**Background**

Furniture makers who build kitchens and wardrobes to order drill dowel, hinge and fitting holes in chipboard and MDF panels. Turning each panel between machines costs time and loses position. They need a CNC drilling machine that works on all six sides of a panel in one loading. Hardly two panels in a row are alike.

**Goals**

- Take panels from 250 × 50 × 10 mm to 2,800 × 1,200 × 60 mm, weighing up to 140 kg.
- Drill both faces, both long edges and both ends, and groove both faces.
- Follow the 32 mm hole system. Drill 40 mm deep in faces and 30 mm in edges.
- Place holes within 0.2 mm.
- Position at 100 m/min or more along the panel and 70 m/min across it.
- Let one operator load and clear every panel.
- Keep hands away from running tools. Opening a guard must stop the machine.

**Constraints**

- Build 150 machines a year.
- The machine itself fits within 6.2 m long, 3.2 m wide and 3.0 m high, hose bends included, and weighs no more than 3,600 kg.
- Panels lie 930 mm above the floor, level with the works' trolleys.
- Supply: 380 V three-phase, 18 kW; compressed air at 0.6 MPa.
- The works' dust extraction offers a 200 mm hose overhead and a 125 mm hose near the floor.
- Drill bits have 10 mm shanks and are 70 mm long for faces, 57 mm for edges.
- Wood dust is everywhere, and the machine runs two shifts.
- The maker is a general machine builder with machining, welding, sheet-metal, grinding, gear-cutting, plastics and paint shops. It has suppliers of castings, forgings, mouldings, extrusions, electronics, drives and pneumatics.

---

## Six faces, one grip

Tools must reach the panel from above, below and all round, so it cannot lie on a full table. The worst panel weighs 140 kg. The smallest is only 50 mm wide.

| Choice | Option | Result |
|---|---|---|
| What travels lengthwise | Portal over a still panel | Moves two beams of about 200 kg each plus some 280 kg of heads, and a table hides the underside |
| | **Panel through a fixed portal** | Moves 140 kg plus two grippers of about 21 kg, and a slot opens the underside |
| How the panel is fed | Driven rollers | Slip loses the hole position |
| | **Two grippers on one edge** | One holds while the other moves aside |
| Long feed drive | Ball screw | A 50 mm screw 5 m long whirls at about 340 rpm; 100 m/min at 40 mm lead needs 2,500 |
| | **Rack and pinion** | Speed doesn't depend on length |
| Drill drive | A motor for each bit | No room at 32 mm pitch |
| | **One motor and a gear chain** | Air selects the bits |

The portal's two beams are 304.8 × 254 mm tubes with 9.53 mm walls. The upper one spans 2,044 mm between its columns. Under a 160 kg head it sags FL³/48EI = 0.01 mm. Twist from the overhung head remains to be measured.

The tool slot is 274 mm wide. A plate on the lower saddle supports the panel there and travels with the drills. A retracting plate would clear the grippers, but adds a slide in the chips. I fixed the plate and accepted that the lower drills come within 150 mm of the gripped edge only while both grippers are clear of the slot. Short panels can't live with that limit and need a shorter plate.

## Holding and towing 140 kg

Each gripper tows 70 kg. Its lower jaw lies in the work plane, with two lugs as the edge datum. A 50 mm cylinder with a 20 mm rod pulls the upper jaw down: 1,649 mm² × 0.6 MPa = 990 N. I estimate 780 N after friction in the bushes. With an assumed 0.6 for both jaw faces together, the grip carries 470 N. Drag on a dry table (0.2 × 70 × 9.81 = 137 N) plus 3 m/s² takes 347 N. One gripper alone must stay below (470 − 275)/140 = 1.4 m/s², which uses the whole grip. Both sums leave out yaw: the drag and inertia of a 1,200 mm wide panel act 600 mm from the jaws, up to 2 × 347 N × 0.6 m = 416 N m. Whether jaws, lugs and rollers hold that must be worked out before release; if not, the jaws need more force.

The jaws open from 5 to 65 mm. The infeed table has 60 ball valves fed by a blower, so the operator pushes a floating panel instead of working against 275 N of drag. A retracting pin stops the panel's front end. A screw-driven carriage carries four rollers: at the stop, the front two push the panel against the datum lugs, and the rear two guide it beyond the slot. Their bar bows round the drills.

## Drill blocks at 32 mm pitch

Module 1 gears with 32 teeth mesh at exactly 32 mm, so the drive passes from spindle to spindle. Neighbours counter-rotate and take opposite-handed bits. A 46-tooth motor gear gives 2,800 × 46/32 = 4,025 rpm.

Each spindle runs inside a quill that is also an air piston. The 28 mm bores leave 4 mm of wall between cylinders. Air pushes each quill out with 616 mm² × 0.6 = 370 N. A hexagon bar drives the spindle throughout the 50 mm stroke, with 20 mm still engaged at full reach. Bearings 21 mm across leave the 24 mm quill a wall of 1.5 mm, which is why the quill is alloy steel.

The upper block has nine vertical drills and four double-ended angle heads, two for the long edges and two for the ends. The lower block has nine vertical drills. Each head also carries a 3.5 kW router. The lower unit is the upper one turned over, so both share saddle, slide and screw drive.

## What each axis needs and gets

| Axis | Needs | Has, rated / peak |
|---|---|---|
| Gripper feed | 137 N + 91 kg × 3 m/s² = 410 N | 315 / 880 N, 132 m/min |
| Upper cross | 160 kg × 5 m/s² = 800 N | 1,710 / 4,790 N, 84 m/min |
| Lower cross | 120 kg × 5 m/s² = 600 N | 1,110 / 3,120 N, 84 m/min |
| Lifts | Nine quills at 370 N, plus at most 1,180 N of weight below = 4,500 N | 3,050 / 8,550 N, 30 m/min |
| Aligner | 0.2 × 140 × 9.81 = 275 N | 368 / 1,030 N, 30 m/min |

Moving masses are estimates. Feed and lifts use peak thrust only briefly. The upper cross reducer must be bought for 8.3 × 5 × 2.8 = 116 N m. Both lift motors have brakes, because a ball screw runs back under load.

The saddles ride on four blocks each on size 30 rails; lifts, grippers and aligner use size 25 rails. The gripper beam's longest span is 2,677 mm, and two grippers bend it by 0.03 mm.

## Materials and processes at 150 a year

| Pieces | Material | Process and what it asks |
|---|---|---|
| Base, portal, gripper beam, cage | S235 tube | Sawn, drilled in jigs, welded; no patterns |
| Rail pads | S235 flat | Sawn 19.05 mm, ground to 18.6 mm and tapped after welding, so distortion is removed |
| Saddles, slides, carriages | 6061-T6 | Milled from plate, holes square to the faces |
| Drill housings | 6061-T6 | Milled; all cylinders bored in one set-up |
| Gear cases and covers | 6061-T6 | Bearing seats and dowel holes in one set-up |
| Gears | 16MnCr5 | Turned, hobbed, case-hardened; journals or bore ground |
| Quills, spindles | 42CrMo4 | Turned; sealing and bearing diameters ground |
| Jaws | C45, chromed | Milled from both faces |
| Work plates | S235, chromed | Sawn, ground on top, countersunk |
| Covers, table pans, console | DC01 | Laser-cut, folded |
| Table tops | Phenolic laminate | Routed |
| Table rollers | Acetal | Turned |
| Windows | Polycarbonate | Routed, bonded from inside |

Rails, racks, screws, reducers, servos, spindle motors, angle heads, valves and cabinet devices are bought.

## Cables, air and dust

The pedestal under the infeed table is the electrical cabinet. A floor duct takes its cables into the enclosure, and drag chains follow both grippers and both saddles. Valve islands sit on the drill blocks, so the quills of each block need one air line and one valve cable instead of a line for every quill. A 200 mm port serves the dust cap above, and a 125 mm port the chip trough below. A pump sends grease to both saddles and both grippers; the branches to their other blocks and nuts aren't in the model yet.

## Building and servicing it

The frame is welded, stress-relieved, ground and levelled. Then come the lower head, chip trough, work plates, aligner and upper head, all while the portal is open. The cage drops over them and is clad. Pedestal, rear stand, gripper beam and tables follow; covers, hood and console close the job. Drill blocks and drives arrive as tested units. Slots in the gripper motor plates set the pinion mesh. The hood opens 97° for changing bits.

## Check against the brief

The changes named below are not yet in the model and must be made before release.

| Target | Verdict |
|---|---|
| Panel sizes, 140 kg | Met for clamping and travel: jaws 5–65 mm, aligner 30–1,240 mm from the datum. The grip on 140 kg is to be tested, as it rests on assumed friction and leaves out yaw |
| Six sides in one loading | Missed for short panels. Below about 700 mm long, a full jaw cannot stay clear of the slot for every hole near the gripped edge; some need a second pass. The support plate must end at the last drill and hang, stiffened, from its far cheek alone, so that a gripper can pass; narrower jaws must be tested on short panels |
| Grooves on both faces | Missed in part: the lower cutter's axis stops 188 mm from the gripped edge, or about 380 mm with a gripper in the slot. Such panels must be laid other side up. The lower head must be mirrored, router toward the grippers; it then needs its own saddle and slide, and a router that sinks below a gripper in the slot, or it would keep the drills from short panels. Reach and clearance must be worked out |
| 32 mm system | Met: spindles at 32 mm pitch |
| Hole depth 40 / 30 mm | Missed from below: the bits reach 40 mm only at their 1.5 mm centre points, so the full bore is 38.5 mm deep. The lower lift's stop pin must move at least 1.5 mm toward the panel. Met from above with 46.5 mm and in edges with 33.5 mm. Holding down is to be tested: the 290 N pressure foot may not hold a panel down against nine lower drills, which can push with 9 × 370 = 3,330 N. Their thrust must be measured, and the foot strengthened or fewer drills advanced at once |
| Position within 0.2 mm | To be tested. The rollers press a long panel only near its front end, so its squareness depends on how the operator lays it against the lugs. Sensors in the lugs must keep the jaws open until the panel touches them. The 0.2 mm gap drawn between rack and pinion gives 2 × 0.2 × tan 20° = 0.15 mm of backlash; the pinions must be set closer and the reducers' play measured |
| 100 / 70 m/min | Met: 132 / 84 m/min |
| One operator | Missed for panels wider than 1,076 mm. Their centre of mass lies beyond the 520 mm table, so they need side support until an edge rests on a work plate, and again when cleared. A folding roller rest beside each table must carry the free side. The outfeed table has no air valves, so clearing 140 kg by hand takes 275 N; it must get them, and air from the blower |
| Guarding | Missed. Hood switch and stop button cut the drives' power, but the hood has no lock and opens on routers that still coast; it needs one that holds until they stop. The passage is 240 mm high and the bits start about 410 mm inside, so it needs a fence with light barriers, which must also close off the grippers' run beside both tables, with the console moved outside. A broken beam must brake tools and axes before the power is cut; the measured stopping time then sets the barriers' distance |
| 6.2 × 3.2 × 3.0 m | Met: about 5.54 × 2.85 × 2.72 m |
| 3,600 kg | To be tested: 3,200 kg is the mass of a machine of the same class, so this one must be weighed |
| 930 mm, air, hose sizes, bits | Met: work plane at 930 mm, cylinders reckoned at 0.6 MPa, ports 203 and 127 mm across, 10 mm sockets with 70 and 57 mm bits |
| 380 V, 18 kW | To be tested: the motors total 18.25 kW, so the control must not load all of them at once |
| Dust, two shifts | To be tested. Guide blocks have wipers, but the upper dust cups stand in front of the tools, not round them, and must enclose them if chips escape. The life of quill bearings and gears has yet to be worked out |
| 150 a year | Processes suit it; not costed |

design.py (build123d, millimetres) builds the pieces and their assembly, and ends with product, the parts list, where each made piece names the folder of its shop programs. Its other words: bodies: what moves as one, the first standing still; joins: how the copies of a body hold; joints: a tree, each at 0 in the pose drawn; stops: copies that meet at the end of a range; loops: pins that close a linkage; couples: gears, screws, belts and cables; cables: drawn only; order: each copy with the way it comes from, and how far; show: about six seconds of the product at work; yearly: how many are made in a year; spec: the ratings, loads, sizes and flows of such a product; drives: what moves each axis; tools: tool points with their payload. Part 1 of 6:

FILE: design.py
"""Through-feed six-sided CNC panel drill.

x runs across the feed, y along it from the enclosure's front, z up from the floor.
The pieces of each unit are drawn about that unit's datum.
"""
import math
from collections import defaultdict
from dataclasses import dataclass, replace
from functools import cache

from build123d import *


UP, DOWN = Vector(0, 0, 1), Vector(0, 0, -1)
RIGHT, LEFT = Vector(1, 0, 0), Vector(-1, 0, 0)
BACK, FRONT = Vector(0, 1, 0), Vector(0, -1, 0)
HERE = Location()
CUT = Mode.SUBTRACT

PITCH = {3: 0.5, 4: 0.7, 5: 0.8, 6: 1, 8: 1.25, 10: 1.5, 12: 1.75, 20: 2.5}
CLEARANCE = {3: 3.4, 4: 4.5, 5: 5.5, 6: 6.6, 8: 9, 10: 11, 12: 13.5}
CAP_HEAD = {3: 5.5, 4: 7, 5: 8.5, 6: 10, 8: 13, 10: 16, 12: 18}  # ISO 4762
BUTTON_HEAD = {3: 5.7, 4: 7.6, 5: 9.5, 6: 10.5, 8: 14}  # ISO 7380
HEX_KEY = {3: 2.5, 4: 3, 5: 4, 6: 5, 8: 6, 10: 8, 12: 10}
COUNTERBORE = {4: 8, 5: 9.5, 6: 11, 8: 14, 10: 17.5}
SCREW_LENGTHS = (6, 8, 10, 12, 16, 20, 25, 30, 35, 40, 45, 50, 55, 60, 65, 70, 80, 90, 100, 110, 120, 130)
RIVET_NUT, RIVET_NUT_NECK = {4: (6.1, 8), 5: (7.1, 9.5), 6: (9.1, 11), 8: (11.1, 13)}, 3.5  # hole, and length as set
LEAD_IN = 0.5
SKIN, SKIN_R = 1.9, 2.5  # covers and their bend radius


def about(middle, width):
    return (middle - width / 2, middle + width / 2)


def mid(span):
    return (span[0] + span[1]) / 2


def size(span):
    return span[1] - span[0]


def inset(span, margin):
    return (span[0] + margin, span[1] - margin)


def row(first, pitch, count):
    return [first + pitch * i for i in range(count)]


def spread(span, count):
    return row(span[0], size(span) / (count - 1), count)


def grid(*axes):
    xs, ys, zs = (a if isinstance(a, (list, tuple)) else [a] for a in axes)
    return [Vector(x, y, z) for x in xs for y in ys for z in zs]


def facing(at, way, across=None):
    """A place whose z points along way."""
    across = across or (BACK if abs(way.X) > 0.9 else RIGHT)
    return Location(Plane(origin=at, x_dir=across, z_dir=way))


def moved(place, point):
    return (place * Pos(point)).position


def turned_by(place, way):
    return moved(place, way) - place.position


# ---- Features: each adds to, or cuts from, the part that is being built


def block(x, y, z, mode=Mode.ADD):
    with Locations((mid(x), mid(y), mid(z))):
        Box(abs(size(x)), abs(size(y)), abs(size(z)), mode=mode)


def outline(corners):
    """A face through corners (a, b), or (a, b, radius) where one is rounded."""
    spots, ends = [Vector(*c[:2]) for c in corners], []
    for i, corner in enumerate(corners):
        here = spots[i]
        back, ahead = (spots[i - 1] - here).normalized(), (spots[(i + 1) % len(spots)] - here).normalized()
        radius, half = corner[2] if len(corner) > 2 else 0, math.radians(back.get_angle(ahead)) / 2
        reach = radius / math.tan(half)
        crown = here + (back + ahead).normalized() * (radius / math.sin(half) - radius) if radius else None
        ends.append((here + back * reach, crown, here + ahead * reach))
    edges = []
    for (start, crown, end), (following, _, _) in zip(ends, ends[1:] + ends[:1]):
        if crown is not None:
            edges.append(Edge.make_three_point_arc(start, crown, end))
        if (following - end).length > 1e-6:
            edges.append(Edge.make_line(end, following))
    return Face(Wire(edges))


def rectangle(a, b, radius=0):
    return [(a[0], b[0], radius), (a[1], b[0], radius), (a[1], b[1], radius), (a[0], b[1], radius)]


def prism(axis, corners, span, mode=Mode.ADD):
    """Sketches the corners across an axis (x: y and z; y: x and z; z: x and y) and extrudes them over span."""
    low, high = sorted(span)
    plane = {"x": Plane.YZ.offset(low), "y": Plane.XZ.offset(-high), "z": Plane.XY.offset(low)}[axis]
    with BuildSketch(plane) as section:
        add(outline(corners))
    extrude(section.sketch, amount=high - low, dir=plane.z_dir, mode=mode)


def hollow(axis, a, b, span, wall):
    """A length of rectangular tube."""
    prism(axis, rectangle(a, b, 1.5 * wall), span)
    prism(axis, rectangle(inset(a, wall), inset(b, wall), 0.5 * wall), span, CUT)


def trim(axis, corners, span):
    """Keeps what lies inside the outline: mitres and slanted ends."""
    prism(axis, corners, span, Mode.INTERSECT)


def spun(profile):
    """The solid of a closed profile [(diameter, z), ...] about z."""
    corners = [(d / 2, 0, z) for i, (d, z) in enumerate(profile) if (d, z) != profile[i - 1]]
    return Solid.revolve(Face(Wire.make_polygon(corners)), 360, Axis.Z)


def revolved(profile, mode=Mode.ADD):
    add(spun(profile), mode=mode)


def stepped(points, way, steps, mode=Mode.ADD):
    """At each point, a round body [(diameter, distance along way), ...]."""
    with Locations(*[facing(p, way) for p in points]):
        add(spun([(0, steps[0][1]), *steps, (0, steps[-1][1])]), mode=mode)


def rounds(points, way, d, length):
    stepped(points, way, [(d, 0), (d, length)])


def holes(points, way, d, depth):
    stepped(points, way, [(d, 0), (d, depth)], CUT)


def seats(points, way, d, depth):
    """Fitting bores with a lead-in."""
    stepped(points, way, [(d + 2 * LEAD_IN, 0), (d, LEAD_IN), (d, depth)], CUT)


def ring(inside, outside, z):
    revolved([(inside, z[0]), (outside, z[0]), (outside, z[1]), (inside, z[1])])


def hexagon(across_flats, z, mode=Mode.ADD):
    with BuildSketch(Plane.XY.offset(z[0])) as section:
        RegularPolygon(across_flats / 2, 6, major_radius=False)
    extrude(section.sketch, amount=size(z), mode=mode)


def folded(line, t, r):
    """The section of a bent sheet: t thick to the left of the line, with inside radius r."""
    spots = [Vector(*p) for p in line]
    ways = [(b - a).normalized() for a, b in zip(spots, spots[1:])]
    near, far = [], []
    for here, before, after in zip(spots, ways[:1] + ways, ways + ways[-1:]):
        turn = before.cross(after).Z
        across = here + UP.cross(before + after) * (t / (1 + before.dot(after)))
        radii = (0, 0) if abs(turn) < 1e-6 else (r + t, r) if turn > 0 else (r, r + t)
        near.append((here.X, here.Y, radii[0]))
        far.append((across.X, across.Y, radii[1]))
    return near + far[::-1]


def flange(axis, across, edge, inward, span, face, rim, t=SKIN, r=SKIN_R):
    """Bent up from a sheet that lies across the axis: its outside is at `edge`, and it reaches from `face` to `rim`."""
    way, bend, along = math.copysign(1, rim - face), r + t, next(n for n in "xyz" if n not in (axis, across))
    section = [
        (edge + inward * bend, face), (edge, face, bend), (edge, face + way * bend), (edge + inward * t, face + way * bend),
        (edge + inward * t, face + way * t, r), (edge + inward * bend, face + way * t)
    ]
    prism(along, [c if across < axis else (c[1], c[0], *c[2:]) for c in section], span)
    leg = {across: (edge, edge + inward * t), along: span, axis: (face + way * bend, rim)}
    block(leg["x"], leg["y"], leg["z"])


def tray(axis, a, b, face, rim, t, r, sides=("a0", "a1", "b0", "b1")):
    """A sheet a by b across the axis, its outer face at `face`, with flanges that reach to `rim`."""
    spans, names = {"a": a, "b": b}, dict(zip("ab", (n for n in "xyz" if n != axis)))
    flat = {k: (s[0] + (r + t) * (k + "0" in sides), s[1] - (r + t) * (k + "1" in sides)) for k, s in spans.items()}
    prism(axis, rectangle(flat["a"], flat["b"]), (face, face + math.copysign(t, rim - face)))
    for own, end in sides:
        flange(axis, names[own], spans[own][int(end)], 1 - 2 * int(end), flat["b" if own == "a" else "a"], face, rim, t, r)


@dataclass(frozen=True)
class Screws:
    """A pattern of screws: `at` on the face of the tapped piece, `grip` the thickness that they clamp."""

    at: list
    way: Vector
    m: int
    grip: float
    thread: float
    head: str = "cap"  # cap, sunk (cap in a counterbore), button or flat (countersunk)
    through: bool = False
    sink: float = 0
    wall: float = 0  # of a sheet or tube whose thread is a rivet nut's

    @property
    def recess(self):
        return self.sink or (self.m + 0.5 if self.head == "sunk" else 0)

    @property
    def length(self):
        full = self.grip - self.recess + self.thread
        if self.wall:
            return min(n for n in SCREW_LENGTHS if n >= full - 0.5)
        if self.through and self.thread < 2 * self.m:
            return min(n for n in SCREW_LENGTHS if n >= full - 1.3)
        return max(n for n in SCREW_LENGTHS if n <= full - 1)

    def placed(self, *places):
        return replace(self, at=[moved(place, p) for place in places for p in self.at], way=turned_by(places[0], self.way))


def in_sheet(at, way, m, grip, wall, head="button"):
    """Screws into a wall that is too thin for a thread."""
    return Screws(at, way, m, grip, RIVET_NUT[m][1], head, wall=wall)


def tap(*patterns):
    """Tapped holes, or the holes of rivet nuts; in blind ones the tap runs a pitch past the thread, and the core drill two more."""
    for s in patterns:
        if s.wall:
            holes(s.at, s.way, RIVET_NUT[s.m][0], s.wall)
            continue
        pitch = PITCH[s.m]
        core, tapped, drilled = round(s.m - pitch, 1), s.thread + pitch, s.thread + 3 * pitch
        rest = [(s.m, s.thread)] if s.through else [(s.m, tapped), (core, tapped), (core, drilled), (0, drilled + 0.3 * core)]
        stepped(s.at, s.way, [(s.m, 0), *rest], CUT)


def clear(*patterns):
    """The holes of the pieces that the screws clamp."""
    for s in patterns:
        d, mouth = CLEARANCE[s.m], []
        if s.head == "sunk":
            mouth = [(COUNTERBORE[s.m], -s.grip), (COUNTERBORE[s.m], s.recess - s.grip), (d, s.recess - s.grip)]
        elif s.head == "flat":
            mouth = [(2.24 * s.m, -s.grip), (d, (2.24 * s.m - d) / 2 - s.grip)]
        stepped(s.at, s.way, [*(mouth or [(d, -s.grip)]), (d, 0)], CUT)


def thread(m, start, end, male=False):
    return {"male": male, "d": m, "pitch": PITCH[m], "from": list(Vector(start)), "to": list(Vector(end))}


def threads(*patterns):
    return [thread(s.m, p, p + s.way * s.thread) for s in patterns for p in s.at]


# ---- The bill of materials, and the steps that put it together

PIECES, PLACES, BODIES = {}, defaultdict(list), defaultdict(list, frame=[])
JOINS, JOINTS, STOPS, COUPLES, DRIVES, LOOPS, CABLES = [], [], [], [], [], [], []

STEEL, SHEET, ALUMINIUM = "mild steel S235", "steel DC01", "aluminium 6061-T6"
WHITE, GREEN, DARK = "#e6e4e0 paint", "#2b8a57 paint", "#34363c paint"
BRIGHT, BLACK = "steel", "black plastic"


def made(name, material, finish, **more):
    def enter(function):
        PIECES[name] = {"folder": function.__name__.removeprefix("make_"), "material": material, "finish": finish, **more}
        return cache(function)

    return enter


def bought(name, sold_as, finish=BRIGHT, **more):
    def enter(function):
        PIECES[name] = {"bought": sold_as, "finish": finish, **more}
        return cache(function)

    return enter


class Stage:
    """A unit: the place of its datum, the body that it moves with, and its steps of assembly."""

    def __init__(self, name, datum=HERE, body="frame"):
        self.name, self.datum, self.body, self.steps = name, datum, body, []

    def point(self, *at):
        return [round(v, 4) for v in moved(self.datum, Vector(*at))]

    def way(self, way):
        return [round(v, 6) for v in turned_by(self.datum, way)]

    def copy(self, piece, at=HERE, body=None):
        PLACES[piece].append(self.datum * (Pos(at) if isinstance(at, Vector) else at))
        name = f"{piece}-{len(PLACES[piece])}"
        BODIES[body or self.body].append(name)
        return name

    def step(self, names, way=UP, travel=None, then=()):
        """`then` lists further moves, outward, where the way in isn't straight."""
        if then:
            self.steps.append({"put": names, "path": [self.way(move) for move in (way * travel, *then)]})
        else:
            self.steps.append({"put": names, **({"from": self.way(way), "travel": travel} if travel else {})})

    def put(self, piece, at=HERE, way=UP, travel=None, body=None, then=(), **joins):
        """One copy, or one at each of several places, brought from `way`; weld=..., press=... name what it is joined to."""
        names = [self.copy(piece, place, body) for place in (at if isinstance(at, list) else [at])]
        self.step(names, way, travel, then)
        for how, others in joins.items():
            JOINS.extend([name, other, how] for name in names for other in (others if isinstance(others, list) else [others]))
        return names if isinstance(at, list) else names[0]

    def unit(self, parts, at=HERE, way=UP, travel=None):
        """The parts of one bought unit, [(piece, body) or (piece, body, shift), ...], in one step."""
        names = [self.copy(part[0], at * (part[2] if len(part) > 2 else HERE), part[1]) for part in parts]
        self.step(names, way, travel)
        return names

    def rivet(self, piece, *patterns):
        """Rivet nuts in every copy of a piece."""
        for n, place in enumerate(PLACES[piece], 1):
            for s in (pattern.placed(self.datum.inverse() * place) for pattern in patterns):
                self.put(f"Rivet nut M{s.m}", [facing(p, -s.way) for p in s.at], -s.way, s.thread + 4, press=f"{piece}-{n}")

    def screw(self, *patterns, body=None, then=()):
        """On the moving units and the guides, all threads are set with medium thread-locker."""
        for s in patterns:
            kind = {"button": "Button screw", "flat": "Countersunk screw"}.get(s.head, "Cap screw")
            name = f"{kind} M{s.m}x{s.length}"
            standard = {"button": "ISO7380", "flat": "ISO10642"}.get(s.head, "ISO4762")
            PIECES[name] = {"bought": f"{standard} M{s.m}x{s.length}"}
            self.put(name, [facing(p - s.way * (s.grip - s.recess), -s.way) for p in s.at], -s.way, s.length + s.recess + 4, body, then)

    def group(self, other, way=UP, travel=None, then=()):
        self.steps.append({"group": other.name, "steps": other.steps})
        self.step(["@" + other.name], way, travel, then)

    def joint(self, name, kind, on, at, axis, span=None, **more):
        """A joint that moves the body of the same name."""
        JOINTS.append(
            {
                "name": name, "type": kind, "on": on, "moves": name, "at": self.point(*at), "axis": self.way(axis),
                **({"range": [round(v, 3) for v in span]} if span else {}), **more
            }
        )


def stops(joint, span, first, last):
    STOPS.extend({"joint": joint, "at": round(end, 3), "between": pair} for end, pair in zip(span, (first, last)))


def drive(joint, by, rated, peak, speed, **more):
    DRIVES.append({"joint": joint, "by": by, "rated": round(rated, 1), "peak": round(peak, 1), "speed": round(speed), **more})


def couple(follows, driver, ratio, between, **more):
    COUPLES.append({"follows": follows, "drive": driver, "ratio": ratio, "between": between, **more})


# ---- Standard parts


@cache
def make_cap_screw(m, length):
    with BuildPart() as screw:
        stepped([Vector()], UP, [(m - 1, -length), (m, 0.5 - length), (m, 0), (CAP_HEAD[m], 0), (CAP_HEAD[m], m)])
        hexagon(HEX_KEY[m], (0.45 * m, m), CUT)
    return screw.part


@cache
def make_button_screw(m, length):
    d, high = BUTTON_HEAD[m], 0.55 * m
    with BuildPart() as screw:
        stepped([Vector()], UP, [(m - 1, -length), (m, 0.5 - length), (m, 0), (d, 0), (d, 0.15 * high), (0.8 * d, 0.65 * high), (0.5 * d, high)])
        hexagon(0.62 * m, (0.3 * high, high), CUT)
    return screw.part


@cache
def make_countersunk_screw(m, length):
    with BuildPart() as screw:
        stepped([Vector()], UP, [(m - 1, -length), (m, 0.5 - length), (m, -0.62 * m), (2.24 * m, 0)])
        hexagon(0.62 * m, (-0.4 * m, 0), CUT)
    return screw.part


def plain_ring(inside, outside, z):
    with BuildPart() as part:
        ring(inside, outside, z)
    return part.part


def pin(d, length):
    with BuildPart() as part:
        stepped([Vector()], UP, [(d - 1.2, 0), (d, 0.6), (d, length - 0.6), (d - 1.2, length)])
    return part.part


def hexagon_nut(m, across_flats, high):
    with BuildPart() as part:
        hexagon(across_flats, (0, high))
        holes([Vector()], UP, m, high)
    return part.part


def rivet_nut(m):
    d, length = RIVET_NUT[m]
    with BuildPart() as part:
        revolved([(m + 0.3, 0), (d, 0), (d, -length), (m, -length), (m, -RIVET_NUT_NECK), (m + 0.3, -RIVET_NUT_NECK)])
    return part.part


def bought_rivet_nut(m):
    inside = thread(m, (0, 0, -RIVET_NUT_NECK), (0, 0, -RIVET_NUT[m][1]))
    return bought(f"Rivet nut M{m}", f"knurled steel rivet nut M{m}, flush head", "zinc steel", threads=[inside])


@bought_rivet_nut(4)
def make_rivet_nut_m4():
    return rivet_nut(4)


@bought_rivet_nut(5)
def make_rivet_nut_m5():
    return rivet_nut(5)


@bought_rivet_nut(6)
def make_rivet_nut_m6():
    return rivet_nut(6)


@bought_rivet_nut(8)
def make_rivet_nut_m8():
    return rivet_nut(8)


@bought("Earth stud", "weld-on earthing stud M6 with a 24 foot and a nut", BRIGHT, material=STEEL)
def make_earth_stud():
    with BuildPart() as part:
        stepped([Vector()], UP, [(24, 0), (24, 3), (6, 3), (6, 16)])
        hexagon(10, (5, 10))
    return part.part


def stop_key(d, z, turn, play=0):
    """The sector that a stop key on a shaft of diameter d fills, or sweeps."""
    with BuildSketch(Plane.XZ) as section:
        with Locations((d / 2 + 3 + play / 2, z)):
            Rectangle(8 + play, 16 + 2 * play)
    return Solid.revolve(section.sketch.face(), turn, Axis.Z)


def o_ring(bore, cord):
    with BuildPart() as part:
        Torus((bore + cord) / 2, cord / 2)
    return part.part


# ======== Main sizes

WORK_Z = 930  # the plane that the panel lies in
DATUM_X = -18  # the panel's gripped edge
TABLE_X, TABLE_FRONT = (0, 520), -2000
BOX_X, BOX_Y, BOX_Z = (-780, 1945), (0, 1500), (200, 1818)  # the enclosure
OPENING_X, SILL_Z, NOTCH_Z = (-610, 1460), 910, 1143.6
PLATE = 9.53  # walls of the frame, and its plates
PAD, PAD_STOCK = 18.6, 19.05  # rail pads, as ground and as sawn

FEED_TRAVEL = 4800  # X and U
CROSS_TRAVEL = {"upper": 1660, "lower": 1360}  # Y and V
LIFT_TRAVEL = {"upper": 130, "lower": 110}  # Z and W
ALIGN_TRAVEL = 1210  # A

PANEL_X, PANEL_Y, PANEL_THICK = (DATUM_X, 522), (-1120, 274), 18
GRIPPERS_AT = {"X": -950, "U": -300}
SADDLE_AT = {"upper": -120, "lower": 890}  # in each unit's own frame
HOOD_ANGLE = 97


def far_side(y):
    """The same place at the enclosure's rear."""
    return (BOX_Y[1] - y[1], BOX_Y[1] - y[0]) if isinstance(y, tuple) else BOX_Y[1] - y


def far_screws(s):
    return replace(s, at=[Vector(p.X, far_side(p.Y), p.Z) for p in s.at], way=Vector(s.way.X, -s.way.Y, s.way.Z))


def far_copy(front):
    """A front piece's opposite hand, at the rear."""
    with BuildPart() as part:
        add(front)
        mirror(about=Plane.XZ.offset(-mid(BOX_Y)), mode=Mode.REPLACE)
    return part.part


# ======== Guides, racks, screws and motors: catalogue sizes


@dataclass(frozen=True)
class Guide:
    rail: tuple  # width, height
    pitch: int
    m: int
    sink: int
    thread: int
    runner: tuple  # length, width
    height: int
    bolts: int

    def rail_screws(self, length):
        count = (length - 30) // self.pitch + 1
        return Screws(
            grid(spread(about(length / 2, (count - 1) * self.pitch), count), 0, 0), DOWN, self.m, self.rail[1], self.thread, "sunk", sink=self.sink
        )

    def runner_screws(self, grip):
        return Screws(grid(about(0, self.bolts), about(0, self.bolts), self.height), DOWN, self.m, grip, self.m + 3, "sunk")

    def section(self, play=0):
        half, top = self.rail[0] / 2 + play, self.rail[1] + play
        side = [
            (half, -play), (half, 0.3 * top), (half - 3, 0.3 * top + 3), (half - 3, top - 8 - 2 * play), (half, top - 5 - 2 * play), (half, top - 2),
            (half - 2, top)
        ]
        return side + [(-y, z) for y, z in side[::-1]]


GUIDE_25 = Guide((23, 22), 60, 6, 9, 13, (84, 48), 40, 35)  # HGR25 with HGH25CA
GUIDE_30 = Guide((28, 26), 80, 8, 12, 12, (97.4, 60), 45, 40)  # HGR30 with HGH30CA
FEED_RAIL, CROSS_RAIL, LIFT_RAIL, ALIGN_RAIL = 5280, 2000, 340, 1420  # each feed rail is two butted lengths, drawn as one
BUFFER_D, BUFFER_STUD, STOP_STUD = 20, 10, 15


def rail(guide, length):
    with BuildPart() as part:
        prism("x", guide.section(), (0, length))
        clear(guide.rail_screws(length))
    return part.part


def runner(guide):
    length, width = guide.runner
    with BuildPart() as part:
        block(about(0, length - 24), about(0, width), (6, guide.height))
        block(about(0, length), about(0, width - 1), (6, guide.height - 1))
        prism("x", guide.section(0.04), about(0, length), CUT)
        tap(replace(guide.runner_screws(0), through=True))
    return part.part


@bought("Feed rail", f"linear ball guide rail HGR25 x {FEED_RAIL}")
def make_feed_rail():
    return rail(GUIDE_25, FEED_RAIL)


@bought("Cross rail", f"linear ball guide rail HGR30 x {CROSS_RAIL}")
def make_cross_rail():
    return rail(GUIDE_30, CROSS_RAIL)


@bought("Lift rail", f"linear ball guide rail HGR25 x {LIFT_RAIL}")
def make_lift_rail():
    return rail(GUIDE_25, LIFT_RAIL)


@bought("Aligner rail", f"linear ball guide rail HGR25 x {ALIGN_RAIL}")
def make_aligner_rail():
    return rail(GUIDE_25, ALIGN_RAIL)


@bought("Runner block 25", "linear ball guide block HGH25CA with wipers", grams=510, threads=threads(GUIDE_25.runner_screws(0)))
def make_runner_block_25():
    return runner(GUIDE_25)


@bought("Runner block 30", "linear ball guide block HGH30CA with wipers", grams=880, threads=threads(GUIDE_30.runner_screws(0)))
def make_runner_block_30():
    return runner(GUIDE_30)


def buffer_holes(points, way):
    return Screws(points, way, 6, 0, BUFFER_STUD + 1)


def stop_holes(points, way, thick):
    return Screws(points, way, 10, 0, thick, through=True)


@bought(
    "Stop pin", "hardened stop pin 20 x 20 with polyurethane sleeve, M10 stud", "blackened steel",
    threads=[thread(10, (0, 0, 0), (0, 0, -STOP_STUD), True)]
)
def make_stop_pin():
    with BuildPart() as part:
        stepped([Vector()], UP, [(9, -STOP_STUD), (10, 0.5 - STOP_STUD), (10, 0), (BUFFER_D, 0), (BUFFER_D, 20)])
        hexagon(HEX_KEY[10], (14, 20), CUT)
    return part.part


def rubber_buffer(high):
    with BuildPart() as part:
        stepped([Vector()], UP, [(6, -BUFFER_STUD), (6, 0), (BUFFER_D, 0), (BUFFER_D, high)])
    return part.part


@bought("Buffer", "rubber buffer 20 x 20 with M6 stud", BLACK, grams=12, threads=[thread(6, (0, 0, 0), (0, 0, -BUFFER_STUD), True)])
def make_buffer():
    return rubber_buffer(20)


@bought("Long buffer", "rubber buffer 20 x 40 with M6 stud", BLACK, grams=20, threads=[thread(6, (0, 0, 0), (0, 0, -BUFFER_STUD), True)])
def make_long_buffer():
    return rubber_buffer(40)


RACK_WIDTH, RACK_PITCH_LINE, RACK_PLAY = 24, 22, 0.2  # module 2, helical; drawn to the pitch line
FEED_RACK, CROSS_RACK = 5125, 1750  # the feed rack is three butted lengths, drawn as one
FEED_PINION, CROSS_PINION = 70, 44.6  # 33 and 21 teeth
FEED_RACK_SET, CROSS_RACK_SET = "helical rack set, module 2, 33-tooth pinion", "helical rack set, module 2, 21-tooth pinion"
REDUCTION, REDUCER_D, REDUCER_SPIGOT, REDUCER_LENGTH, REDUCER_SHAFT = 5, 80, 60, 95, (20, 40)
REDUCER_SCREWS = Screws(grid(about(0, 49.5), about(0, 49.5), 0), UP, 6, PLATE, 12)


def rack_screws(length):
    return Screws(grid(row(62.5, 125, length // 125), 0, 8.5), FRONT, 6, RACK_WIDTH, 10, "sunk", sink=7)


def rack(length):
    with BuildPart() as part:
        block((0, length), (0, RACK_WIDTH), (0, RACK_PITCH_LINE))
        clear(rack_screws(length))
    return part.part


def rack_pinion(d):
    end = -REDUCER_SHAFT[1]
    with BuildPart() as part:
        stepped([Vector()], UP, [(d, end), (d, end + RACK_WIDTH), (32, end + RACK_WIDTH), (32, -4)])
        holes([Vector()], DOWN, REDUCER_SHAFT[0] - 0.02, -end)
        block((0, 12.8), about(0, 6), (end, 0), CUT)
    return part.part


@bought("Feed rack", FEED_RACK_SET, "blackened steel")
def make_feed_rack():
    return rack(FEED_RACK)


@bought("Feed pinion", FEED_RACK_SET, "blackened steel")
def make_feed_pinion():
    return rack_pinion(FEED_PINION)


@bought("Cross rack", CROSS_RACK_SET, "blackened steel")
def make_cross_rack():
    return rack(CROSS_RACK)


@bought("Cross pinion", CROSS_RACK_SET, "blackened steel")
def make_cross_pinion():
    return rack_pinion(CROSS_PINION)


@dataclass(frozen=True)
class Servo:
    sold_as: str
    flange: int
    length: int
    torque: float

    @property
    def face(self):
        """Spigot, bolt square, screw, flange thickness, shaft and its length."""
        return {60: (50, 49.5, 4, 7, 14, 30), 80: (70, 63.6, 6, 8, 19, 40), 130: (110, 102.5, 8, 12, 19, 40)}[self.flange]

    def screws(self, z=0):
        _, square, m, thick, _, _ = self.face
        return Screws(grid(about(0, square), about(0, square), z), DOWN, m, thick, 2 * m + 2)

    @property
    def plug(self):
        return Vector(0, self.flange / 2 + 18, self.length - 50)


FEED_SERVO = Servo("AC servo motor 0.75 kW 3000 rpm with absolute encoder", 80, 112, 2.4)
CROSS_SERVO = {
    "upper": Servo("AC servo motor 1.3 kW with absolute encoder", 130, 165, 8.3),
    "lower": Servo("AC servo motor 0.85 kW with absolute encoder", 130, 140, 5.4)
}
LIFT_SERVO = Servo("AC servo motor 0.85 kW with brake and absolute encoder", 130, 160, 5.4)
ALIGN_SERVO = Servo("AC servo motor 0.4 kW 3000 rpm with absolute encoder", 60, 105, 1.3)
SERVO_RPM, PEAK, EFFICIENCY = 3000, 2.8, 0.92


def servo_case(servo):
    spigot, square, m, thick, shaft, _ = servo.face
    half, notch = servo.flange / 2, (square - CAP_HEAD[m]) / 2 - 1
    with BuildPart() as part:
        prism("z", rectangle((-half, half), (-half, half), 4), (0, servo.length - 28))
        for x, y in ((-1, -1), (1, -1), (1, 1), (-1, 1)):
            block((x * notch, x * half), (y * notch, y * half), (thick, servo.length), CUT)
        stepped([Vector()], UP, [(spigot, -3), (spigot, 0), (1.9 * notch, 0), (1.9 * notch, servo.length - 3), (1.9 * notch - 6, servo.length)])
        rounds([Vector(0, 0, servo.plug.Z), Vector(0, 0, servo.plug.Z - 26)], BACK, 20, servo.plug.Y)
        holes([Vector(0, 0, -3)], UP, shaft + 0.1, 63)
        clear(servo.screws())
    return part.part


def servo_rotor(servo):
    shaft, length = servo.face[4:]
    with BuildPart() as part:
        stepped([Vector()], UP, [(shaft - 1, -length), (shaft, 0.5 - length), (shaft, 59.9)])
    return part.part


@bought("Feed servo", FEED_SERVO.sold_as, BLACK, grams=2600)
def make_feed_servo():
    return servo_case(FEED_SERVO)


@bought("Feed servo rotor", FEED_SERVO.sold_as)
def make_feed_servo_rotor():
    return servo_rotor(FEED_SERVO)


@bought("Upper cross servo", CROSS_SERVO["upper"].sold_as, BLACK, grams=7500)
def make_upper_cross_servo():
    return servo_case(CROSS_SERVO["upper"])


@bought("Upper cross servo rotor", CROSS_SERVO["upper"].sold_as)
def make_upper_cross_servo_rotor():
    return servo_rotor(CROSS_SERVO["upper"])


@bought("Lower cross servo", CROSS_SERVO["lower"].sold_as, BLACK, grams=5800)
def make_lower_cross_servo():
    return servo_case(CROSS_SERVO["lower"])


@bought("Lower cross servo rotor", CROSS_SERVO["lower"].sold_as)
def make_lower_cross_servo_rotor():
    return servo_rotor(CROSS_SERVO["lower"])


@bought("Lift servo", LIFT_SERVO.sold_as, BLACK, grams=7400)
def make_lift_servo():
    return servo_case(LIFT_SERVO)


@bought("Lift servo rotor", LIFT_SERVO.sold_as)
def make_lift_servo_rotor():
    return servo_rotor(LIFT_SERVO)


@bought("Aligner servo", ALIGN_SERVO.sold_as, BLACK, grams=1200)
def make_aligner_servo():
    return servo_case(ALIGN_SERVO)


@bought("Aligner servo rotor", ALIGN_SERVO.sold_as)
def make_aligner_servo_rotor():
    return servo_rotor(ALIGN_SERVO)


FEED_REDUCER = "planetary reducer 80, 5:1, with clamp hub, for an 80 flange"
CROSS_REDUCER = "planetary reducer 80, 5:1, with clamp hub, for a 130 flange"


def reducer_case(servo):
    with BuildPart() as part:
        stepped([Vector()], UP, [(REDUCER_SPIGOT, -3), (REDUCER_SPIGOT, 0), (REDUCER_D, 0), (REDUCER_D, 60)])
        prism("z", rectangle(about(0, servo.flange), about(0, servo.flange), 4), (60, REDUCER_LENGTH))
        stepped(
            [Vector()], UP,
            [
                (25.1, -3), (25.1, 30.5), (32.1, 30.5), (32.1, REDUCER_LENGTH - 4), (servo.face[0] + 0.04, REDUCER_LENGTH - 4),
                (servo.face[0] + 0.04, REDUCER_LENGTH)
            ],
            CUT
        )
        tap(REDUCER_SCREWS, servo.screws(REDUCER_LENGTH))
    return part.part


def reducer_output():
    d, length = REDUCER_SHAFT
    with BuildPart() as part:
        stepped([Vector()], UP, [(d - 1, -length), (d, 0.5 - length), (d, -4), (25, -4), (25, 30)])
        block((0, 12.5), about(0, 5.98), (3 - length, -8))
        holes([Vector(0, 0, 30)], DOWN, 14.2, 16)
    return part.part


def reducer_input():
    with BuildPart() as part:
        stepped([Vector()], UP, [(14, 14.5), (14, 30.2), (25, 30.2), (25, 30.6), (32, 30.6), (32, REDUCER_LENGTH - 8)])
        holes([Vector(0, 0, REDUCER_LENGTH)], DOWN, 19, 42)
    return part.part


@bought("Feed reducer", FEED_REDUCER, "anodised aluminium", grams=1900, threads=threads(REDUCER_SCREWS, FEED_SERVO.screws(REDUCER_LENGTH)))
def make_feed_reducer():
    return reducer_case(FEED_SERVO)


@bought("Feed reducer output", FEED_REDUCER)
def make_feed_reducer_output():
    return reducer_output()


@bought("Feed reducer input", FEED_REDUCER)
def make_feed_reducer_input():
    return reducer_input()


@bought("Cross reducer", CROSS_REDUCER, "anodised aluminium", grams=2900, threads=threads(REDUCER_SCREWS, LIFT_SERVO.screws(REDUCER_LENGTH)))
def make_cross_reducer():
    return reducer_case(LIFT_SERVO)


@bought("Cross reducer output", CROSS_REDUCER)
def make_cross_reducer_output():
    return reducer_output()


@bought("Cross reducer input", CROSS_REDUCER)
def make_cross_reducer_input():
    return reducer_input()


def pinion_drive(unit, place, axis, kind, motor, servo, pitch_d, rack_copy, sense):
    """Reducer, servo and pinion on the motor plate; place's z runs along the motor, away from the plate."""
    rotor, wheel = f"{axis} rotor", f"{axis} pinion"
    out, back, top = turned_by(place, UP), turned_by(place, DOWN), place * Pos(Z=REDUCER_LENGTH)
    _, output, hub = unit.unit([(f"{kind} reducer", axis), (f"{kind} reducer output", wheel), (f"{kind} reducer input", rotor)], place, out, 45)
    unit.screw(REDUCER_SCREWS.placed(place))
    pinion = unit.put(f"{kind} pinion", place, back, 40, wheel, press=output)
    case, shaft = unit.unit([(motor, axis), (f"{motor} rotor", rotor)], top, out, 45)
    unit.screw(servo.screws().placed(top))
    JOINS.append([hub, shaft, "clamp"])
    for body in (wheel, rotor):
        unit.joint(body, "hinge", axis, place.position, out)
    couple(wheel, axis, sense * 360 / (math.pi * pitch_d), [pinion, rack_copy], unit=True)
    couple(rotor, wheel, REDUCTION, [hub, output], unit=True)
    thrust = servo.torque * REDUCTION * EFFICIENCY / (pitch_d / 2000)
    drive(axis, [case, shaft], thrust, PEAK * thrust, SERVO_RPM / 60 / REDUCTION * math.pi * pitch_d)


# A screw drive's datum is on the motor side of its bearing plate, with z toward the motor.
SCREW_D, JOURNAL_D, TANG_D, LIFT_LEAD, ALIGN_LEAD = 25, 20, 17, 10, 20
SUPPORT_SPIGOT, SUPPORT_FLANGE, SUPPORT_Z = 57, 68, (-30, 22)  # FK20
LOCK_NUT_Z, TANG_END, LANTERN, LANTERN_HIGH, ADAPTER = (22, 32), 54, 130, 100, 10
NUT_D, NUT_LENGTH, NUT_FLANGE, NUT_HOUSING = 40, 58, (62, 48, 12), (72, 52, 45)  # DIN 69051, 25 mm
LIFT_SCREW, ALIGN_SCREW = 270, 1512  # from the datum to the far end
LIFT_BALL_SCREW, ALIGN_BALL_SCREW = "ball screw 25 x 10 with flanged nut", "ball screw 25 x 20 with flanged nut"
SUPPORT_UNIT, END_UNIT = "screw support FK20, paired angular-contact bearings", "screw support FF20, sealed ball bearing"
NUT_SCREWS = Screws(grid(about(0, 36), about(0, 36), 0), DOWN, 6, NUT_FLANGE[2], 14)
LOCK_THREAD = {"d": JOURNAL_D, "pitch": 1, "from": [0, 0, LOCK_NUT_Z[0]], "to": [0, 0, LOCK_NUT_Z[1]]}


def support_screws(flange):
    return Screws(grid(about(0, 49.5), about(0, 49.5), 0), DOWN, 6, flange, 15, "sunk")


def lantern_screws(flange, plate):
    return replace(LIFT_SERVO.screws(), grip=LANTERN_HIGH + flange, thread=21 if plate > 28 else plate, through=plate <= 28)


def nut_housing_screws(grip):
    return Screws(grid(about(0, 56), -NUT_HOUSING[1] / 2, about(-NUT_HOUSING[2] / 2, 24)), BACK, 8, grip, 15, "sunk")


def ball_screw(length, far_journal=0):
    far = [(JOURNAL_D, -length), (JOURNAL_D, far_journal - length)] if far_journal else [(SCREW_D - 2, -length)]
    with BuildPart() as part:
        stepped(
            [Vector()], UP,
            [
                *far, (SCREW_D, (far_journal or 1) - length), (SCREW_D, SUPPORT_Z[0]), (JOURNAL_D, SUPPORT_Z[0]), (JOURNAL_D, LOCK_NUT_Z[1] + 1),
                (TANG_D, LOCK_NUT_Z[1] + 1), (TANG_D, TANG_END)
            ]
        )
    return part.part


def ball_nut():
    d, flats, thick = NUT_FLANGE
    with BuildPart() as part:
        stepped([Vector()], UP, [(NUT_D, -NUT_LENGTH), (NUT_D, 0), (d, 0), (d, thick)])
        for side in (-1, 1):
            block((-d, d), (side * flats / 2, side * d), (0, thick), CUT)
        holes([Vector(0, 0, thick)], DOWN, SCREW_D + 0.08, NUT_LENGTH + thick)
        clear(NUT_SCREWS)
    return part.part


@bought("Lift screw", LIFT_BALL_SCREW, threads=[{"male": True, **LOCK_THREAD}])
def make_lift_screw():
    return ball_screw(LIFT_SCREW)


@bought("Lift nut", LIFT_BALL_SCREW)
def make_lift_nut():
    return ball_nut()


@bought("Aligner screw", ALIGN_BALL_SCREW, threads=[{"male": True, **LOCK_THREAD}])
def make_aligner_screw():
    return ball_screw(ALIGN_SCREW, 33)


@bought("Aligner nut", ALIGN_BALL_SCREW)
def make_aligner_nut():
    return ball_nut()


def support_case(z):
    with BuildPart() as part:
        prism("z", rectangle(about(0, SUPPORT_FLANGE), about(0, SUPPORT_FLANGE), 8), (0, z[1]))
        rounds([Vector()], DOWN, SUPPORT_SPIGOT, -z[0])
        holes([Vector(0, 0, z[0])], UP, 30.06, size(z))
        clear(support_screws(z[1]))
    return part.part


@bought("Screw support", SUPPORT_UNIT, "blackened steel")
def make_screw_support():
    return support_case((SUPPORT_Z[0], SUPPORT_Z[1] - 0.5))


@bought("Screw support rings", SUPPORT_UNIT)
def make_screw_support_rings():
    return plain_ring(JOURNAL_D, 30, SUPPORT_Z)


@bought("End support", END_UNIT, "blackened steel")
def make_end_support():
    return support_case((-9, 11))


@bought("End support ring", END_UNIT)
def make_end_support_ring():
    return plain_ring(JOURNAL_D, 30, (-9, 5))


@bought("Lock nut", "bearing lock nut M20x1 with locking screw", "blackened steel", threads=[{"male": False, **LOCK_THREAD}])
def make_lock_nut():
    with BuildPart() as part:
        hexagon(30, LOCK_NUT_Z)
        holes([Vector()], UP, JOURNAL_D, LOCK_NUT_Z[1])
    return part.part


def coupling(end, shaft):
    start = LOCK_NUT_Z[1] + 2
    with BuildPart() as part:
        stepped([Vector()], UP, [(44, start), (44, TANG_END), (40, TANG_END), (40, end - 22), (44, end - 22), (44, end)])
        stepped([Vector()], UP, [(TANG_D, start), (TANG_D, TANG_END + 2), (shaft, TANG_END + 2), (shaft, end)], CUT)
    return part.part


@bought("Lift coupling", "disc coupling 17 x 19 with clamp hubs", "aluminium", grams=190)
def make_lift_coupling():
    return coupling(LANTERN_HIGH - 16, LIFT_SERVO.face[4])


@bought("Aligner coupling", "disc coupling 17 x 14 with clamp hubs", "aluminium", grams=250)
def make_aligner_coupling():
    return coupling(LANTERN_HIGH + 3, ALIGN_SERVO.face[4])


@made("Nut housing", ALUMINIUM, "anodised aluminium")
def make_nut_housing():
    wide, thick, long = NUT_HOUSING
    with BuildPart() as part:
        prism("z", rectangle(about(0, wide), about(0, thick), 3), (-long, 0))
        seats([Vector()], DOWN, NUT_D + 0.03, long)
        tap(NUT_SCREWS, nut_housing_screws(0))
    return part.part


@made("Motor lantern", ALUMINIUM, "anodised aluminium")
def make_motor_lantern():
    with BuildPart() as part:
        prism("z", rectangle(about(0, LANTERN), about(0, LANTERN), 6), (0, LANTERN_HIGH))
        holes([Vector()], UP, 96, LANTERN_HIGH)
        seats([Vector(0, 0, LANTERN_HIGH)], DOWN, LIFT_SERVO.face[0] + 0.05, 5)
        holes(grid(0, -LANTERN / 2, [44, 74]), BACK, 22, 20)  # for the key of the coupling's clamps
        clear(replace(LIFT_SERVO.screws(), grip=LANTERN_HIGH))
    return part.part


@made("Motor adapter", ALUMINIUM, "anodised aluminium")
def make_motor_adapter():
    with BuildPart() as part:
        prism("z", rectangle(about(0, LANTERN), about(0, LANTERN), 6), (0, ADAPTER))
        rounds([Vector()], DOWN, LIFT_SERVO.face[0] - 0.04, 3)
        seats([Vector(0, 0, ADAPTER)], DOWN, ALIGN_SERVO.face[0] + 0.03, ADAPTER + 3)
        clear(replace(LIFT_SERVO.screws(), grip=ADAPTER))
        tap(replace(ALIGN_SERVO.screws(ADAPTER), thread=ADAPTER + 3, through=True))
    return part.part


def screw_drive(unit, axis, kind, servo, lead, nut_z, plate, sense):
    """Support, screw, nut, coupling and servo on a bearing plate that is `plate` thick."""
    spindle, at_nut, top = f"{axis} screw", Pos(Z=nut_z), Pos(Z=LANTERN_HIGH)
    _, rings = unit.unit([("Screw support", None), ("Screw support rings", spindle)], travel=35)
    unit.screw(support_screws(SUPPORT_Z[1] - 0.5))
    screw_set = Stage(spindle + " set", unit.datum, axis)
    screw, ball_nut_copy = screw_set.unit([(f"{kind} screw", spindle), (f"{kind} nut", axis, at_nut)])
    screw_set.put("Nut housing", at_nut, DOWN, {"Lift": LIFT_SCREW, "Aligner": ALIGN_SCREW}[kind] + nut_z + 10)
    screw_set.screw(NUT_SCREWS.placed(at_nut))
    unit.group(screw_set, DOWN, 90)
    unit.put("Lock nut", travel=35, body=spindle)
    clutch = unit.put(f"{kind} coupling", travel=25, body=spindle, clamp=screw)
    unit.put("Motor lantern", travel=110)
    if servo.flange < LANTERN:
        unit.put("Motor adapter", top, travel=10)
        unit.screw(lantern_screws(ADAPTER, plate))
        top *= Pos(Z=ADAPTER)
    case, rotor = unit.unit([(f"{kind} servo", None), (f"{kind} servo rotor", spindle)], top, travel=45)
    unit.screw(lantern_screws(servo.face[3], plate) if servo.flange == LANTERN else servo.screws().placed(top))
    JOINS.extend([[clutch, rotor, "clamp"], [rings, screw, "press"]])
    unit.joint(spindle, "hinge", unit.body, (0, 0, 0), UP)
    couple(spindle, axis, sense * 360 / lead, [screw, ball_nut_copy], unit=True)
    thrust = servo.torque * 0.9 * 2000 * math.pi / lead
    drive(axis, [case, rotor], thrust, PEAK * thrust, 500, **({"brake": True} if servo is LIFT_SERVO else {}))
    return screw


VALVE_SCREWS = Screws(grid(about(0, 64), 0, 0), DOWN, 4, 22, 9)


@bought("Solenoid valve", "5/2 solenoid valve 24 V 2 W", "#2c4f8f paint", grams=210)
def make_solenoid_valve():
    with BuildPart() as part:
        block(about(0, 76), about(0, 35), (0, VALVE_SCREWS.grip))
        block((38, 72), about(0, 26), (1, 30))
        clear(VALVE_SCREWS)
    return part.part


def air_cavity(bore, rod_d, stroke, wall, piston=12):
    """The inside of a cylinder whose rod leaves through z = 0 toward +z."""
    stepped([Vector()], DOWN, [(rod_d + 0.06, -20), (rod_d + 0.06, wall), (bore, wall), (bore, wall + piston + stroke)], CUT)


def air_piston(bore, rod_d, wall, reach, piston=12):
    """Its piston and rod, fully out."""
    stepped([Vector()], DOWN, [(rod_d, -reach), (rod_d, wall), (bore - 0.06, wall), (bore - 0.06, wall + piston)])


# ======== Drill blocks: datum under the seal plate, in the line of the column's back drill

DRILL_PITCH, QUILL_STROKE = 32, 50  # system 32
COLUMN_X, ROW_Y = -2 * DRILL_PITCH, -4 * DRILL_PITCH
COLUMN = [(COLUMN_X, y) for y in row(0, -DRILL_PITCH, 5)]
ROW = [(x, ROW_Y) for x in row(COLUMN_X + DRILL_PITCH, DRILL_PITCH, 4)]
EDGE_HEADS = [(COLUMN_X, ROW_Y - DRILL_PITCH * k) for k in (1, 2)]  # bits along x, for the long edges
END_HEADS = [(ROW[-1][0] + DRILL_PITCH * k, ROW_Y) for k in (1, 2)]  # bits along y, for the panel's ends
LOWER_QUILLS = COLUMN + ROW
UPPER_QUILLS = LOWER_QUILLS + EDGE_HEADS + END_HEADS

MODULE, GEAR_TEETH, MOTOR_TEETH, BACKLASH = 1, 32, 46, 0.08
DRILL_MOTOR_AT = (0, ROW_Y + MODULE * (GEAR_TEETH + MOTOR_TEETH) / 2)
BLOCK_LEFT, BLOCK_BACK, BLOCK_FRONT, LEG_RIGHT, LEG_FRONT = -88, 28, -152, -40, -228
BLOCK_RIGHT = {"upper": 152, "lower": 88}
EAR, EAR_THICK, BLOCK_CORNER = 22, 20, 8
SEAL_PLATE_Z, HOUSING_Z, CASE_Z, COVER_Z = (-0.04, 3), (3, 87), (87, 117), (117, 142)
ROD_D, PISTON_D, PISTON_LENGTH, PORT_D = 24, 28, 16, 3
CYLINDER_FLOOR = HOUSING_Z[1] - PISTON_LENGTH - QUILL_STROKE
PORT_Z = (CYLINDER_FLOOR + 1.8, HOUSING_Z[1] - 3)
SEAL_CORD, SEAL_GROOVE, SEAL_SQUEEZE = 2, 2.65, 0.3
BEARING_BORE, BEARING_D, BEARING_WIDTH, BEARING_SHOULDER = 12, 21, 5, 14.5  # 6801
BEARING_SEAT = BEARING_D - 0.02  # N7
GEAR_FLOOR, GEAR_Z, GEAR_ROOM, MOTOR_GEAR_ROOM = 100, (102.5, 114.5), 38, 52
QUILL_END, NOSE_END, NOSE_D, SHANK_D, SOCKET_DEPTH = -16, -42, 20, 10, 22  # 10 mm shanks
HEX_BAR, HEX_BAR_Z, HEX_SOCKET_Z, SPINDLE_RELIEF = 6.35, (16, 120), (52, 86), 8.2
HEX_HOLE, SHAFT_SEAL_D, SHAFT_SEAL_WIDTH = HEX_BAR + 0.08, 19, 5
TOP_BEARING_Z, CIRCLIP_GROOVE = 78, (11.5, 1.1)  # DIN 471
SET_SCREW_Z = NOSE_END + 10
BIT_LENGTH, SIDE_BIT_LENGTH = 70, 57
ANGLE_HEAD_Z, ANGLE_AXIS_Z, ANGLE_HEAD_SIZE, ANGLE_SPINDLE = (-2, -92), -76, (56, 31.8), 92
GUIDE_PIN_AT, GUIDE_PIN, GUIDE_PIN_LONG, GUIDE_PIN_SEAT = (17, 11), 6, 70, 24  # it keeps an angle head from turning
PRESSER_AT, PRESSER_SIZE, PRESSER_STROKE, PRESSER_BODY = (25, -40), (93, 42), 75, 112
PRESSER_PLATE_Z, PRESSER_FOOT_Z = (-41, -31), -92
DRILL_FLANGE, DRILL_SPIGOT, DRILL_SHAFT = 120, 80, 19  # square flange, 130 bolt circle
ISLAND_THICK, PORT_OFFSET = 28, 8

GEAR_PROFILE = [
    (0, CASE_Z[0] + 1), (BEARING_BORE - 1, CASE_Z[0] + 1), (BEARING_BORE, CASE_Z[0] + 1.5), (BEARING_BORE, GEAR_FLOOR),
    (BEARING_SHOULDER, GEAR_FLOOR), (BEARING_SHOULDER, GEAR_Z[0]), (MODULE * (GEAR_TEETH + 2), GEAR_Z[0]), (MODULE * (GEAR_TEETH + 2), GEAR_Z[1]),
    (BEARING_SHOULDER, GEAR_Z[1]), (BEARING_SHOULDER, CASE_Z[1]), (BEARING_BORE, CASE_Z[1]), (BEARING_BORE, CASE_Z[1] + 5.5),
    (BEARING_BORE - 1, CASE_Z[1] + 6), (0, CASE_Z[1] + 6)
]
MOTOR_GEAR_Z, MOTOR_HUB, KEYWAY = (GEAR_Z[0], COVER_Z[1] - 4), 34, (6, 12.3)  # DIN 6885 for a 19 shaft
PISTON_RING_Z = CYLINDER_FLOOR + QUILL_STROKE + 4.5
QUILL_OUTSIDE = [
    (ROD_D - 2.04, QUILL_END), (ROD_D - 0.04, QUILL_END + 1.7), (ROD_D - 0.04, HOUSING_Z[1] - PISTON_LENGTH),
    (PISTON_D - 0.1, HOUSING_Z[1] - PISTON_LENGTH), (PISTON_D - 0.1, HOUSING_Z[1] - 5), (PISTON_D - 2, HOUSING_Z[1] - 4), (PISTON_D - 2, HOUSING_Z[1])
]
QUILL_SEAL_Z = TOP_BEARING_Z - SHAFT_SEAL_WIDTH - 0.5
QUILL_BORE, RING_GROOVE_D = 17.5, PISTON_D - 2 * (SEAL_CORD - SEAL_SQUEEZE)
SPINDLE_OUTSIDE = [
    (NOSE_D - 1, NOSE_END), (NOSE_D, NOSE_END + 0.5), (NOSE_D, QUILL_END - 1), (BEARING_SHOULDER, QUILL_END - 1), (BEARING_SHOULDER, QUILL_END),
    (BEARING_BORE, QUILL_END), (BEARING_BORE, HEX_SOCKET_Z[1] - 0.5), (BEARING_BORE - 1, HEX_SOCKET_Z[1])
]


def quills(side, z):
    return [Vector(x, y, z) for x, y in (UPPER_QUILLS if side == "upper" else LOWER_QUILLS)]


def head_place(spot):
    return Pos(*spot) * Rot(Z=90 * (spot in END_HEADS))


def guide_pins(side, z):
    return [moved(head_place(spot), (*GUIDE_PIN_AT, z)) for spot in EDGE_HEADS + END_HEADS if side == "upper"]


def block_outline(side, ears=False):
    right, r = BLOCK_RIGHT[side], BLOCK_CORNER
    front = [(BLOCK_LEFT, BLOCK_FRONT, 3)]
    if side == "upper":
        front = [(BLOCK_LEFT, LEG_FRONT, 3), (LEG_RIGHT, LEG_FRONT, 3), (LEG_RIGHT, BLOCK_FRONT, r)]
    back, root = [(right, BLOCK_BACK, 3), (BLOCK_LEFT, BLOCK_BACK, 3)], BLOCK_BACK - EAR_THICK
    if ears:
        back = [
            (right, root, r), (right + EAR + r, root), (right + EAR + r, BLOCK_BACK), (BLOCK_LEFT - EAR - r, BLOCK_BACK),
            (BLOCK_LEFT - EAR - r, root), (BLOCK_LEFT, root, r)
        ]
    return [*front, (right, BLOCK_FRONT, 3), *back]


def block_dowels(z):
    return [Vector(20, 14, z), Vector(77, -76, z)]


def cover_screws(side):
    spots = [(-32, 14), (76, 14), (76, -98), (-36, -28)] + [(140, -96), (140, 14), (COLUMN_X, LEG_FRONT + 9)] * (side == "upper")
    return Screws([Vector(x, y, HOUSING_Z[1]) for x, y in spots], DOWN, 6, COVER_Z[1] - HOUSING_Z[1], 13, "sunk")


def seal_plate_screws(side):
    spots = [(-40, 14), (-38, -100), (70, -104), (70, 16)] + [(138, -56), (COLUMN_X, LEG_FRONT + 9)] * (side == "upper")
    return Screws([Vector(x, y, HOUSING_Z[0]) for x, y in spots], UP, 5, size(SEAL_PLATE_Z), 11, "button")


def ear_screws(side):
    return Screws(grid([BLOCK_LEFT - EAR + 5, BLOCK_RIGHT[side] + EAR - 5], BLOCK_BACK, [24, 70]), BACK, 8, EAR_THICK, 17)


def islands(side):
    """Each valve island's number of valves and place: its valves lie in a row along x, and z points away from the housing."""
    column, across = (7, 6) if side == "upper" else (5, 4)
    return [
        (column, facing((BLOCK_LEFT, -PORT_OFFSET - (column - 1) * DRILL_PITCH / 2, mid(PORT_Z)), LEFT, FRONT)),
        (across, facing((ROW[0][0] + PORT_OFFSET + (across - 1) * DRILL_PITCH / 2, BLOCK_FRONT, mid(PORT_Z)), FRONT, RIGHT)),
    ]


def island_screws(valves):
    return Screws(grid(about(-PORT_OFFSET, (valves - 2) * DRILL_PITCH), 0, 0), DOWN, 4, ISLAND_THICK, 9, "sunk", sink=11)


CASE_SCREWS = Screws(grid((-36, 36), -97, HOUSING_Z[1]), DOWN, 6, size(CASE_Z), 13, "sunk")
PRESSER_SCREWS = Screws(grid(about(PRESSER_AT[0], 70), about(PRESSER_AT[1], 26), CASE_Z[0]), DOWN, 6, size(CASE_Z), 12.5, "sunk")
FOOT_SCREWS = Screws(
    grid(about(PRESSER_AT[0], 60), PRESSER_AT[1], PRESSER_PLATE_Z[0]), UP, 6, PRESSER_PLATE_Z[0] - PRESSER_FOOT_Z, 10, "sunk", sink=10
)
DRILL_MOTOR_SCREWS = Screws(grid(about(DRILL_MOTOR_AT[0], 92), about(DRILL_MOTOR_AT[1], 92), COVER_Z[1]), DOWN, 8, 10, 16)
PRESSER_WINDOW = rectangle(about(PRESSER_AT[0], PRESSER_SIZE[0] + 9), about(PRESSER_AT[1], PRESSER_SIZE[1] + 9), BLOCK_CORNER + 1)


def housing(side):
    with BuildPart() as part:
        prism("z", block_outline(side, ears=True), HOUSING_Z)
        prism("z", PRESSER_WINDOW, HOUSING_Z, CUT)
        seats(quills(side, HOUSING_Z[1]), DOWN, PISTON_D, HOUSING_Z[1] - CYLINDER_FLOOR)
        holes(quills(side, HOUSING_Z[0]), UP, ROD_D + 0.02, CYLINDER_FLOOR - HOUSING_Z[0])
        holes(quills(side, HOUSING_Z[0]), UP, ROD_D + 2 * (SEAL_CORD - SEAL_SQUEEZE), SEAL_GROOVE)
        for valves, place in islands(side):
            ports = [moved(place, p) for p in grid(spread(about(0, (valves - 1) * DRILL_PITCH), valves), about(0, size(PORT_Z)), 0)]
            holes(ports, turned_by(place, DOWN), PORT_D, 15)
            tap(island_screws(valves).placed(place))
        holes(block_dowels(HOUSING_Z[1]), DOWN, 7.97, 14)
        if side == "upper":
            holes(guide_pins(side, HOUSING_Z[0]), UP, GUIDE_PIN + 0.02, GUIDE_PIN_SEAT)
            holes(guide_pins(side, HOUSING_Z[1]), DOWN, GUIDE_PIN + 2.5, size(HOUSING_Z) - GUIDE_PIN_SEAT)
        tap(cover_screws(side), CASE_SCREWS, seal_plate_screws(side))
        clear(ear_screws(side))
    return part.part

def gear_case(side):
    """Its floor, laid in anaerobic sealant, closes the cylinders; its rooms are packed with grease."""
    floor = GEAR_FLOOR - BEARING_WIDTH
    with BuildPart() as part:
        prism("z", block_outline(side), CASE_Z)
        with BuildSketch(Plane.XY.offset(GEAR_FLOOR)) as room:
            with Locations(*[(p.X, p.Y) for p in quills(side, 0)]):
                Circle(GEAR_ROOM / 2)
            with Locations(DRILL_MOTOR_AT):
                Circle(MOTOR_GEAR_ROOM / 2)
        extrude(room.sketch, amount=CASE_Z[1] - GEAR_FLOOR, mode=CUT)
        seats(quills(side, GEAR_FLOOR), DOWN, BEARING_SEAT, BEARING_WIDTH)
        holes(quills(side, floor), DOWN, 17, 0.5)
        holes(quills(side, floor), DOWN, BEARING_BORE + 1, floor - CASE_Z[0])
        seats(quills(side, CASE_Z[0]), UP, SHAFT_SEAL_D, SHAFT_SEAL_WIDTH)
        holes(block_dowels(CASE_Z[1]), DOWN, 8.02, size(CASE_Z))
        clear(cover_screws(side), CASE_SCREWS)
        if side == "upper":
            clear(PRESSER_SCREWS)
    return part.part


def gear_cover(side):
    with BuildPart() as part:
        prism("z", block_outline(side), COVER_Z)
        seats(quills(side, COVER_Z[0]), UP, BEARING_SEAT, BEARING_WIDTH + 0.1)
        holes(quills(side, COVER_Z[0]), UP, 17, 7)
        holes([Vector(*DRILL_MOTOR_AT, COVER_Z[0])], UP, 50, size(COVER_Z))
        seats([Vector(*DRILL_MOTOR_AT, COVER_Z[1])], DOWN, DRILL_SPIGOT + 0.02, 4)
        holes(block_dowels(COVER_Z[0]), UP, 8.02, size(COVER_Z))
        clear(cover_screws(side))
        tap(DRILL_MOTOR_SCREWS)
    return part.part


def seal_plate(side):
    with BuildPart() as part:
        prism("z", block_outline(side), SEAL_PLATE_Z)
        prism("z", PRESSER_WINDOW, SEAL_PLATE_Z, CUT)
        holes(quills(side, SEAL_PLATE_Z[0]), UP, ROD_D + 0.6, size(SEAL_PLATE_Z))
        if side == "upper":
            holes(guide_pins(side, SEAL_PLATE_Z[0]), UP, GUIDE_PIN + 1, size(SEAL_PLATE_Z))
        clear(seal_plate_screws(side))
    return part.part


@made("Upper drill housing", ALUMINIUM, "anodised aluminium")
def make_upper_drill_housing():
    return housing("upper")


@made("Lower drill housing", ALUMINIUM, "anodised aluminium")
def make_lower_drill_housing():
    return housing("lower")


@made("Upper gear case", ALUMINIUM, "anodised aluminium")
def make_upper_gear_case():
    return gear_case("upper")


@made("Lower gear case", ALUMINIUM, "anodised aluminium")
def make_lower_gear_case():
    return gear_case("lower")


@made("Upper gear cover", ALUMINIUM, "anodised aluminium")
def make_upper_gear_cover():
    return gear_cover("upper")


@made("Lower gear cover", ALUMINIUM, "anodised aluminium")
def make_lower_gear_cover():
    return gear_cover("lower")


@made("Upper seal plate", STEEL, "zinc steel")
def make_upper_seal_plate():
    return seal_plate("upper")


@made("Lower seal plate", STEEL, "zinc steel")
def make_lower_seal_plate():
    return seal_plate("lower")


def cut_teeth(teeth):
    """Involute gaps at 20 degrees through the rim; a tooth stands on +x."""
    pitch, angle = MODULE * teeth / 2, math.radians(20)
    base, root, tip = pitch * math.cos(angle), pitch - 1.25 * MODULE, pitch + 1.2 * MODULE

    def half_gap(r):
        roll = math.acos(base / max(r, base))
        return math.degrees((math.pi * MODULE / 2 + BACKLASH) / (2 * pitch) + math.tan(roll) - roll - math.tan(angle) + angle)

    flank = [Vector(r, 0).rotate(Axis.Z, half_gap(r)) for r in (root, pitch, tip)]
    other = [Vector(p.X, -p.Y) for p in flank]
    gap = Face(
        Wire(
            [
                Edge.make_three_point_arc(*flank), Edge.make_line(flank[2], other[2]), Edge.make_three_point_arc(*other[::-1]),
                Edge.make_line(other[0], flank[0])
            ]
        )
    )
    with BuildSketch(Plane.XY.offset(GEAR_Z[0])) as gaps:
        with PolarLocations(0, teeth, start_angle=180 / teeth):
            add(gap)
    extrude(gaps.sketch, amount=size(GEAR_Z), mode=CUT)


@made("Spindle gear", "case-hardening steel 16MnCr5", BRIGHT)
def make_spindle_gear():
    with BuildPart() as part:
        revolved(GEAR_PROFILE)
        cut_teeth(GEAR_TEETH)
        hexagon(HEX_HOLE, (GEAR_PROFILE[0][1], GEAR_PROFILE[-1][1]), CUT)
    return part.part
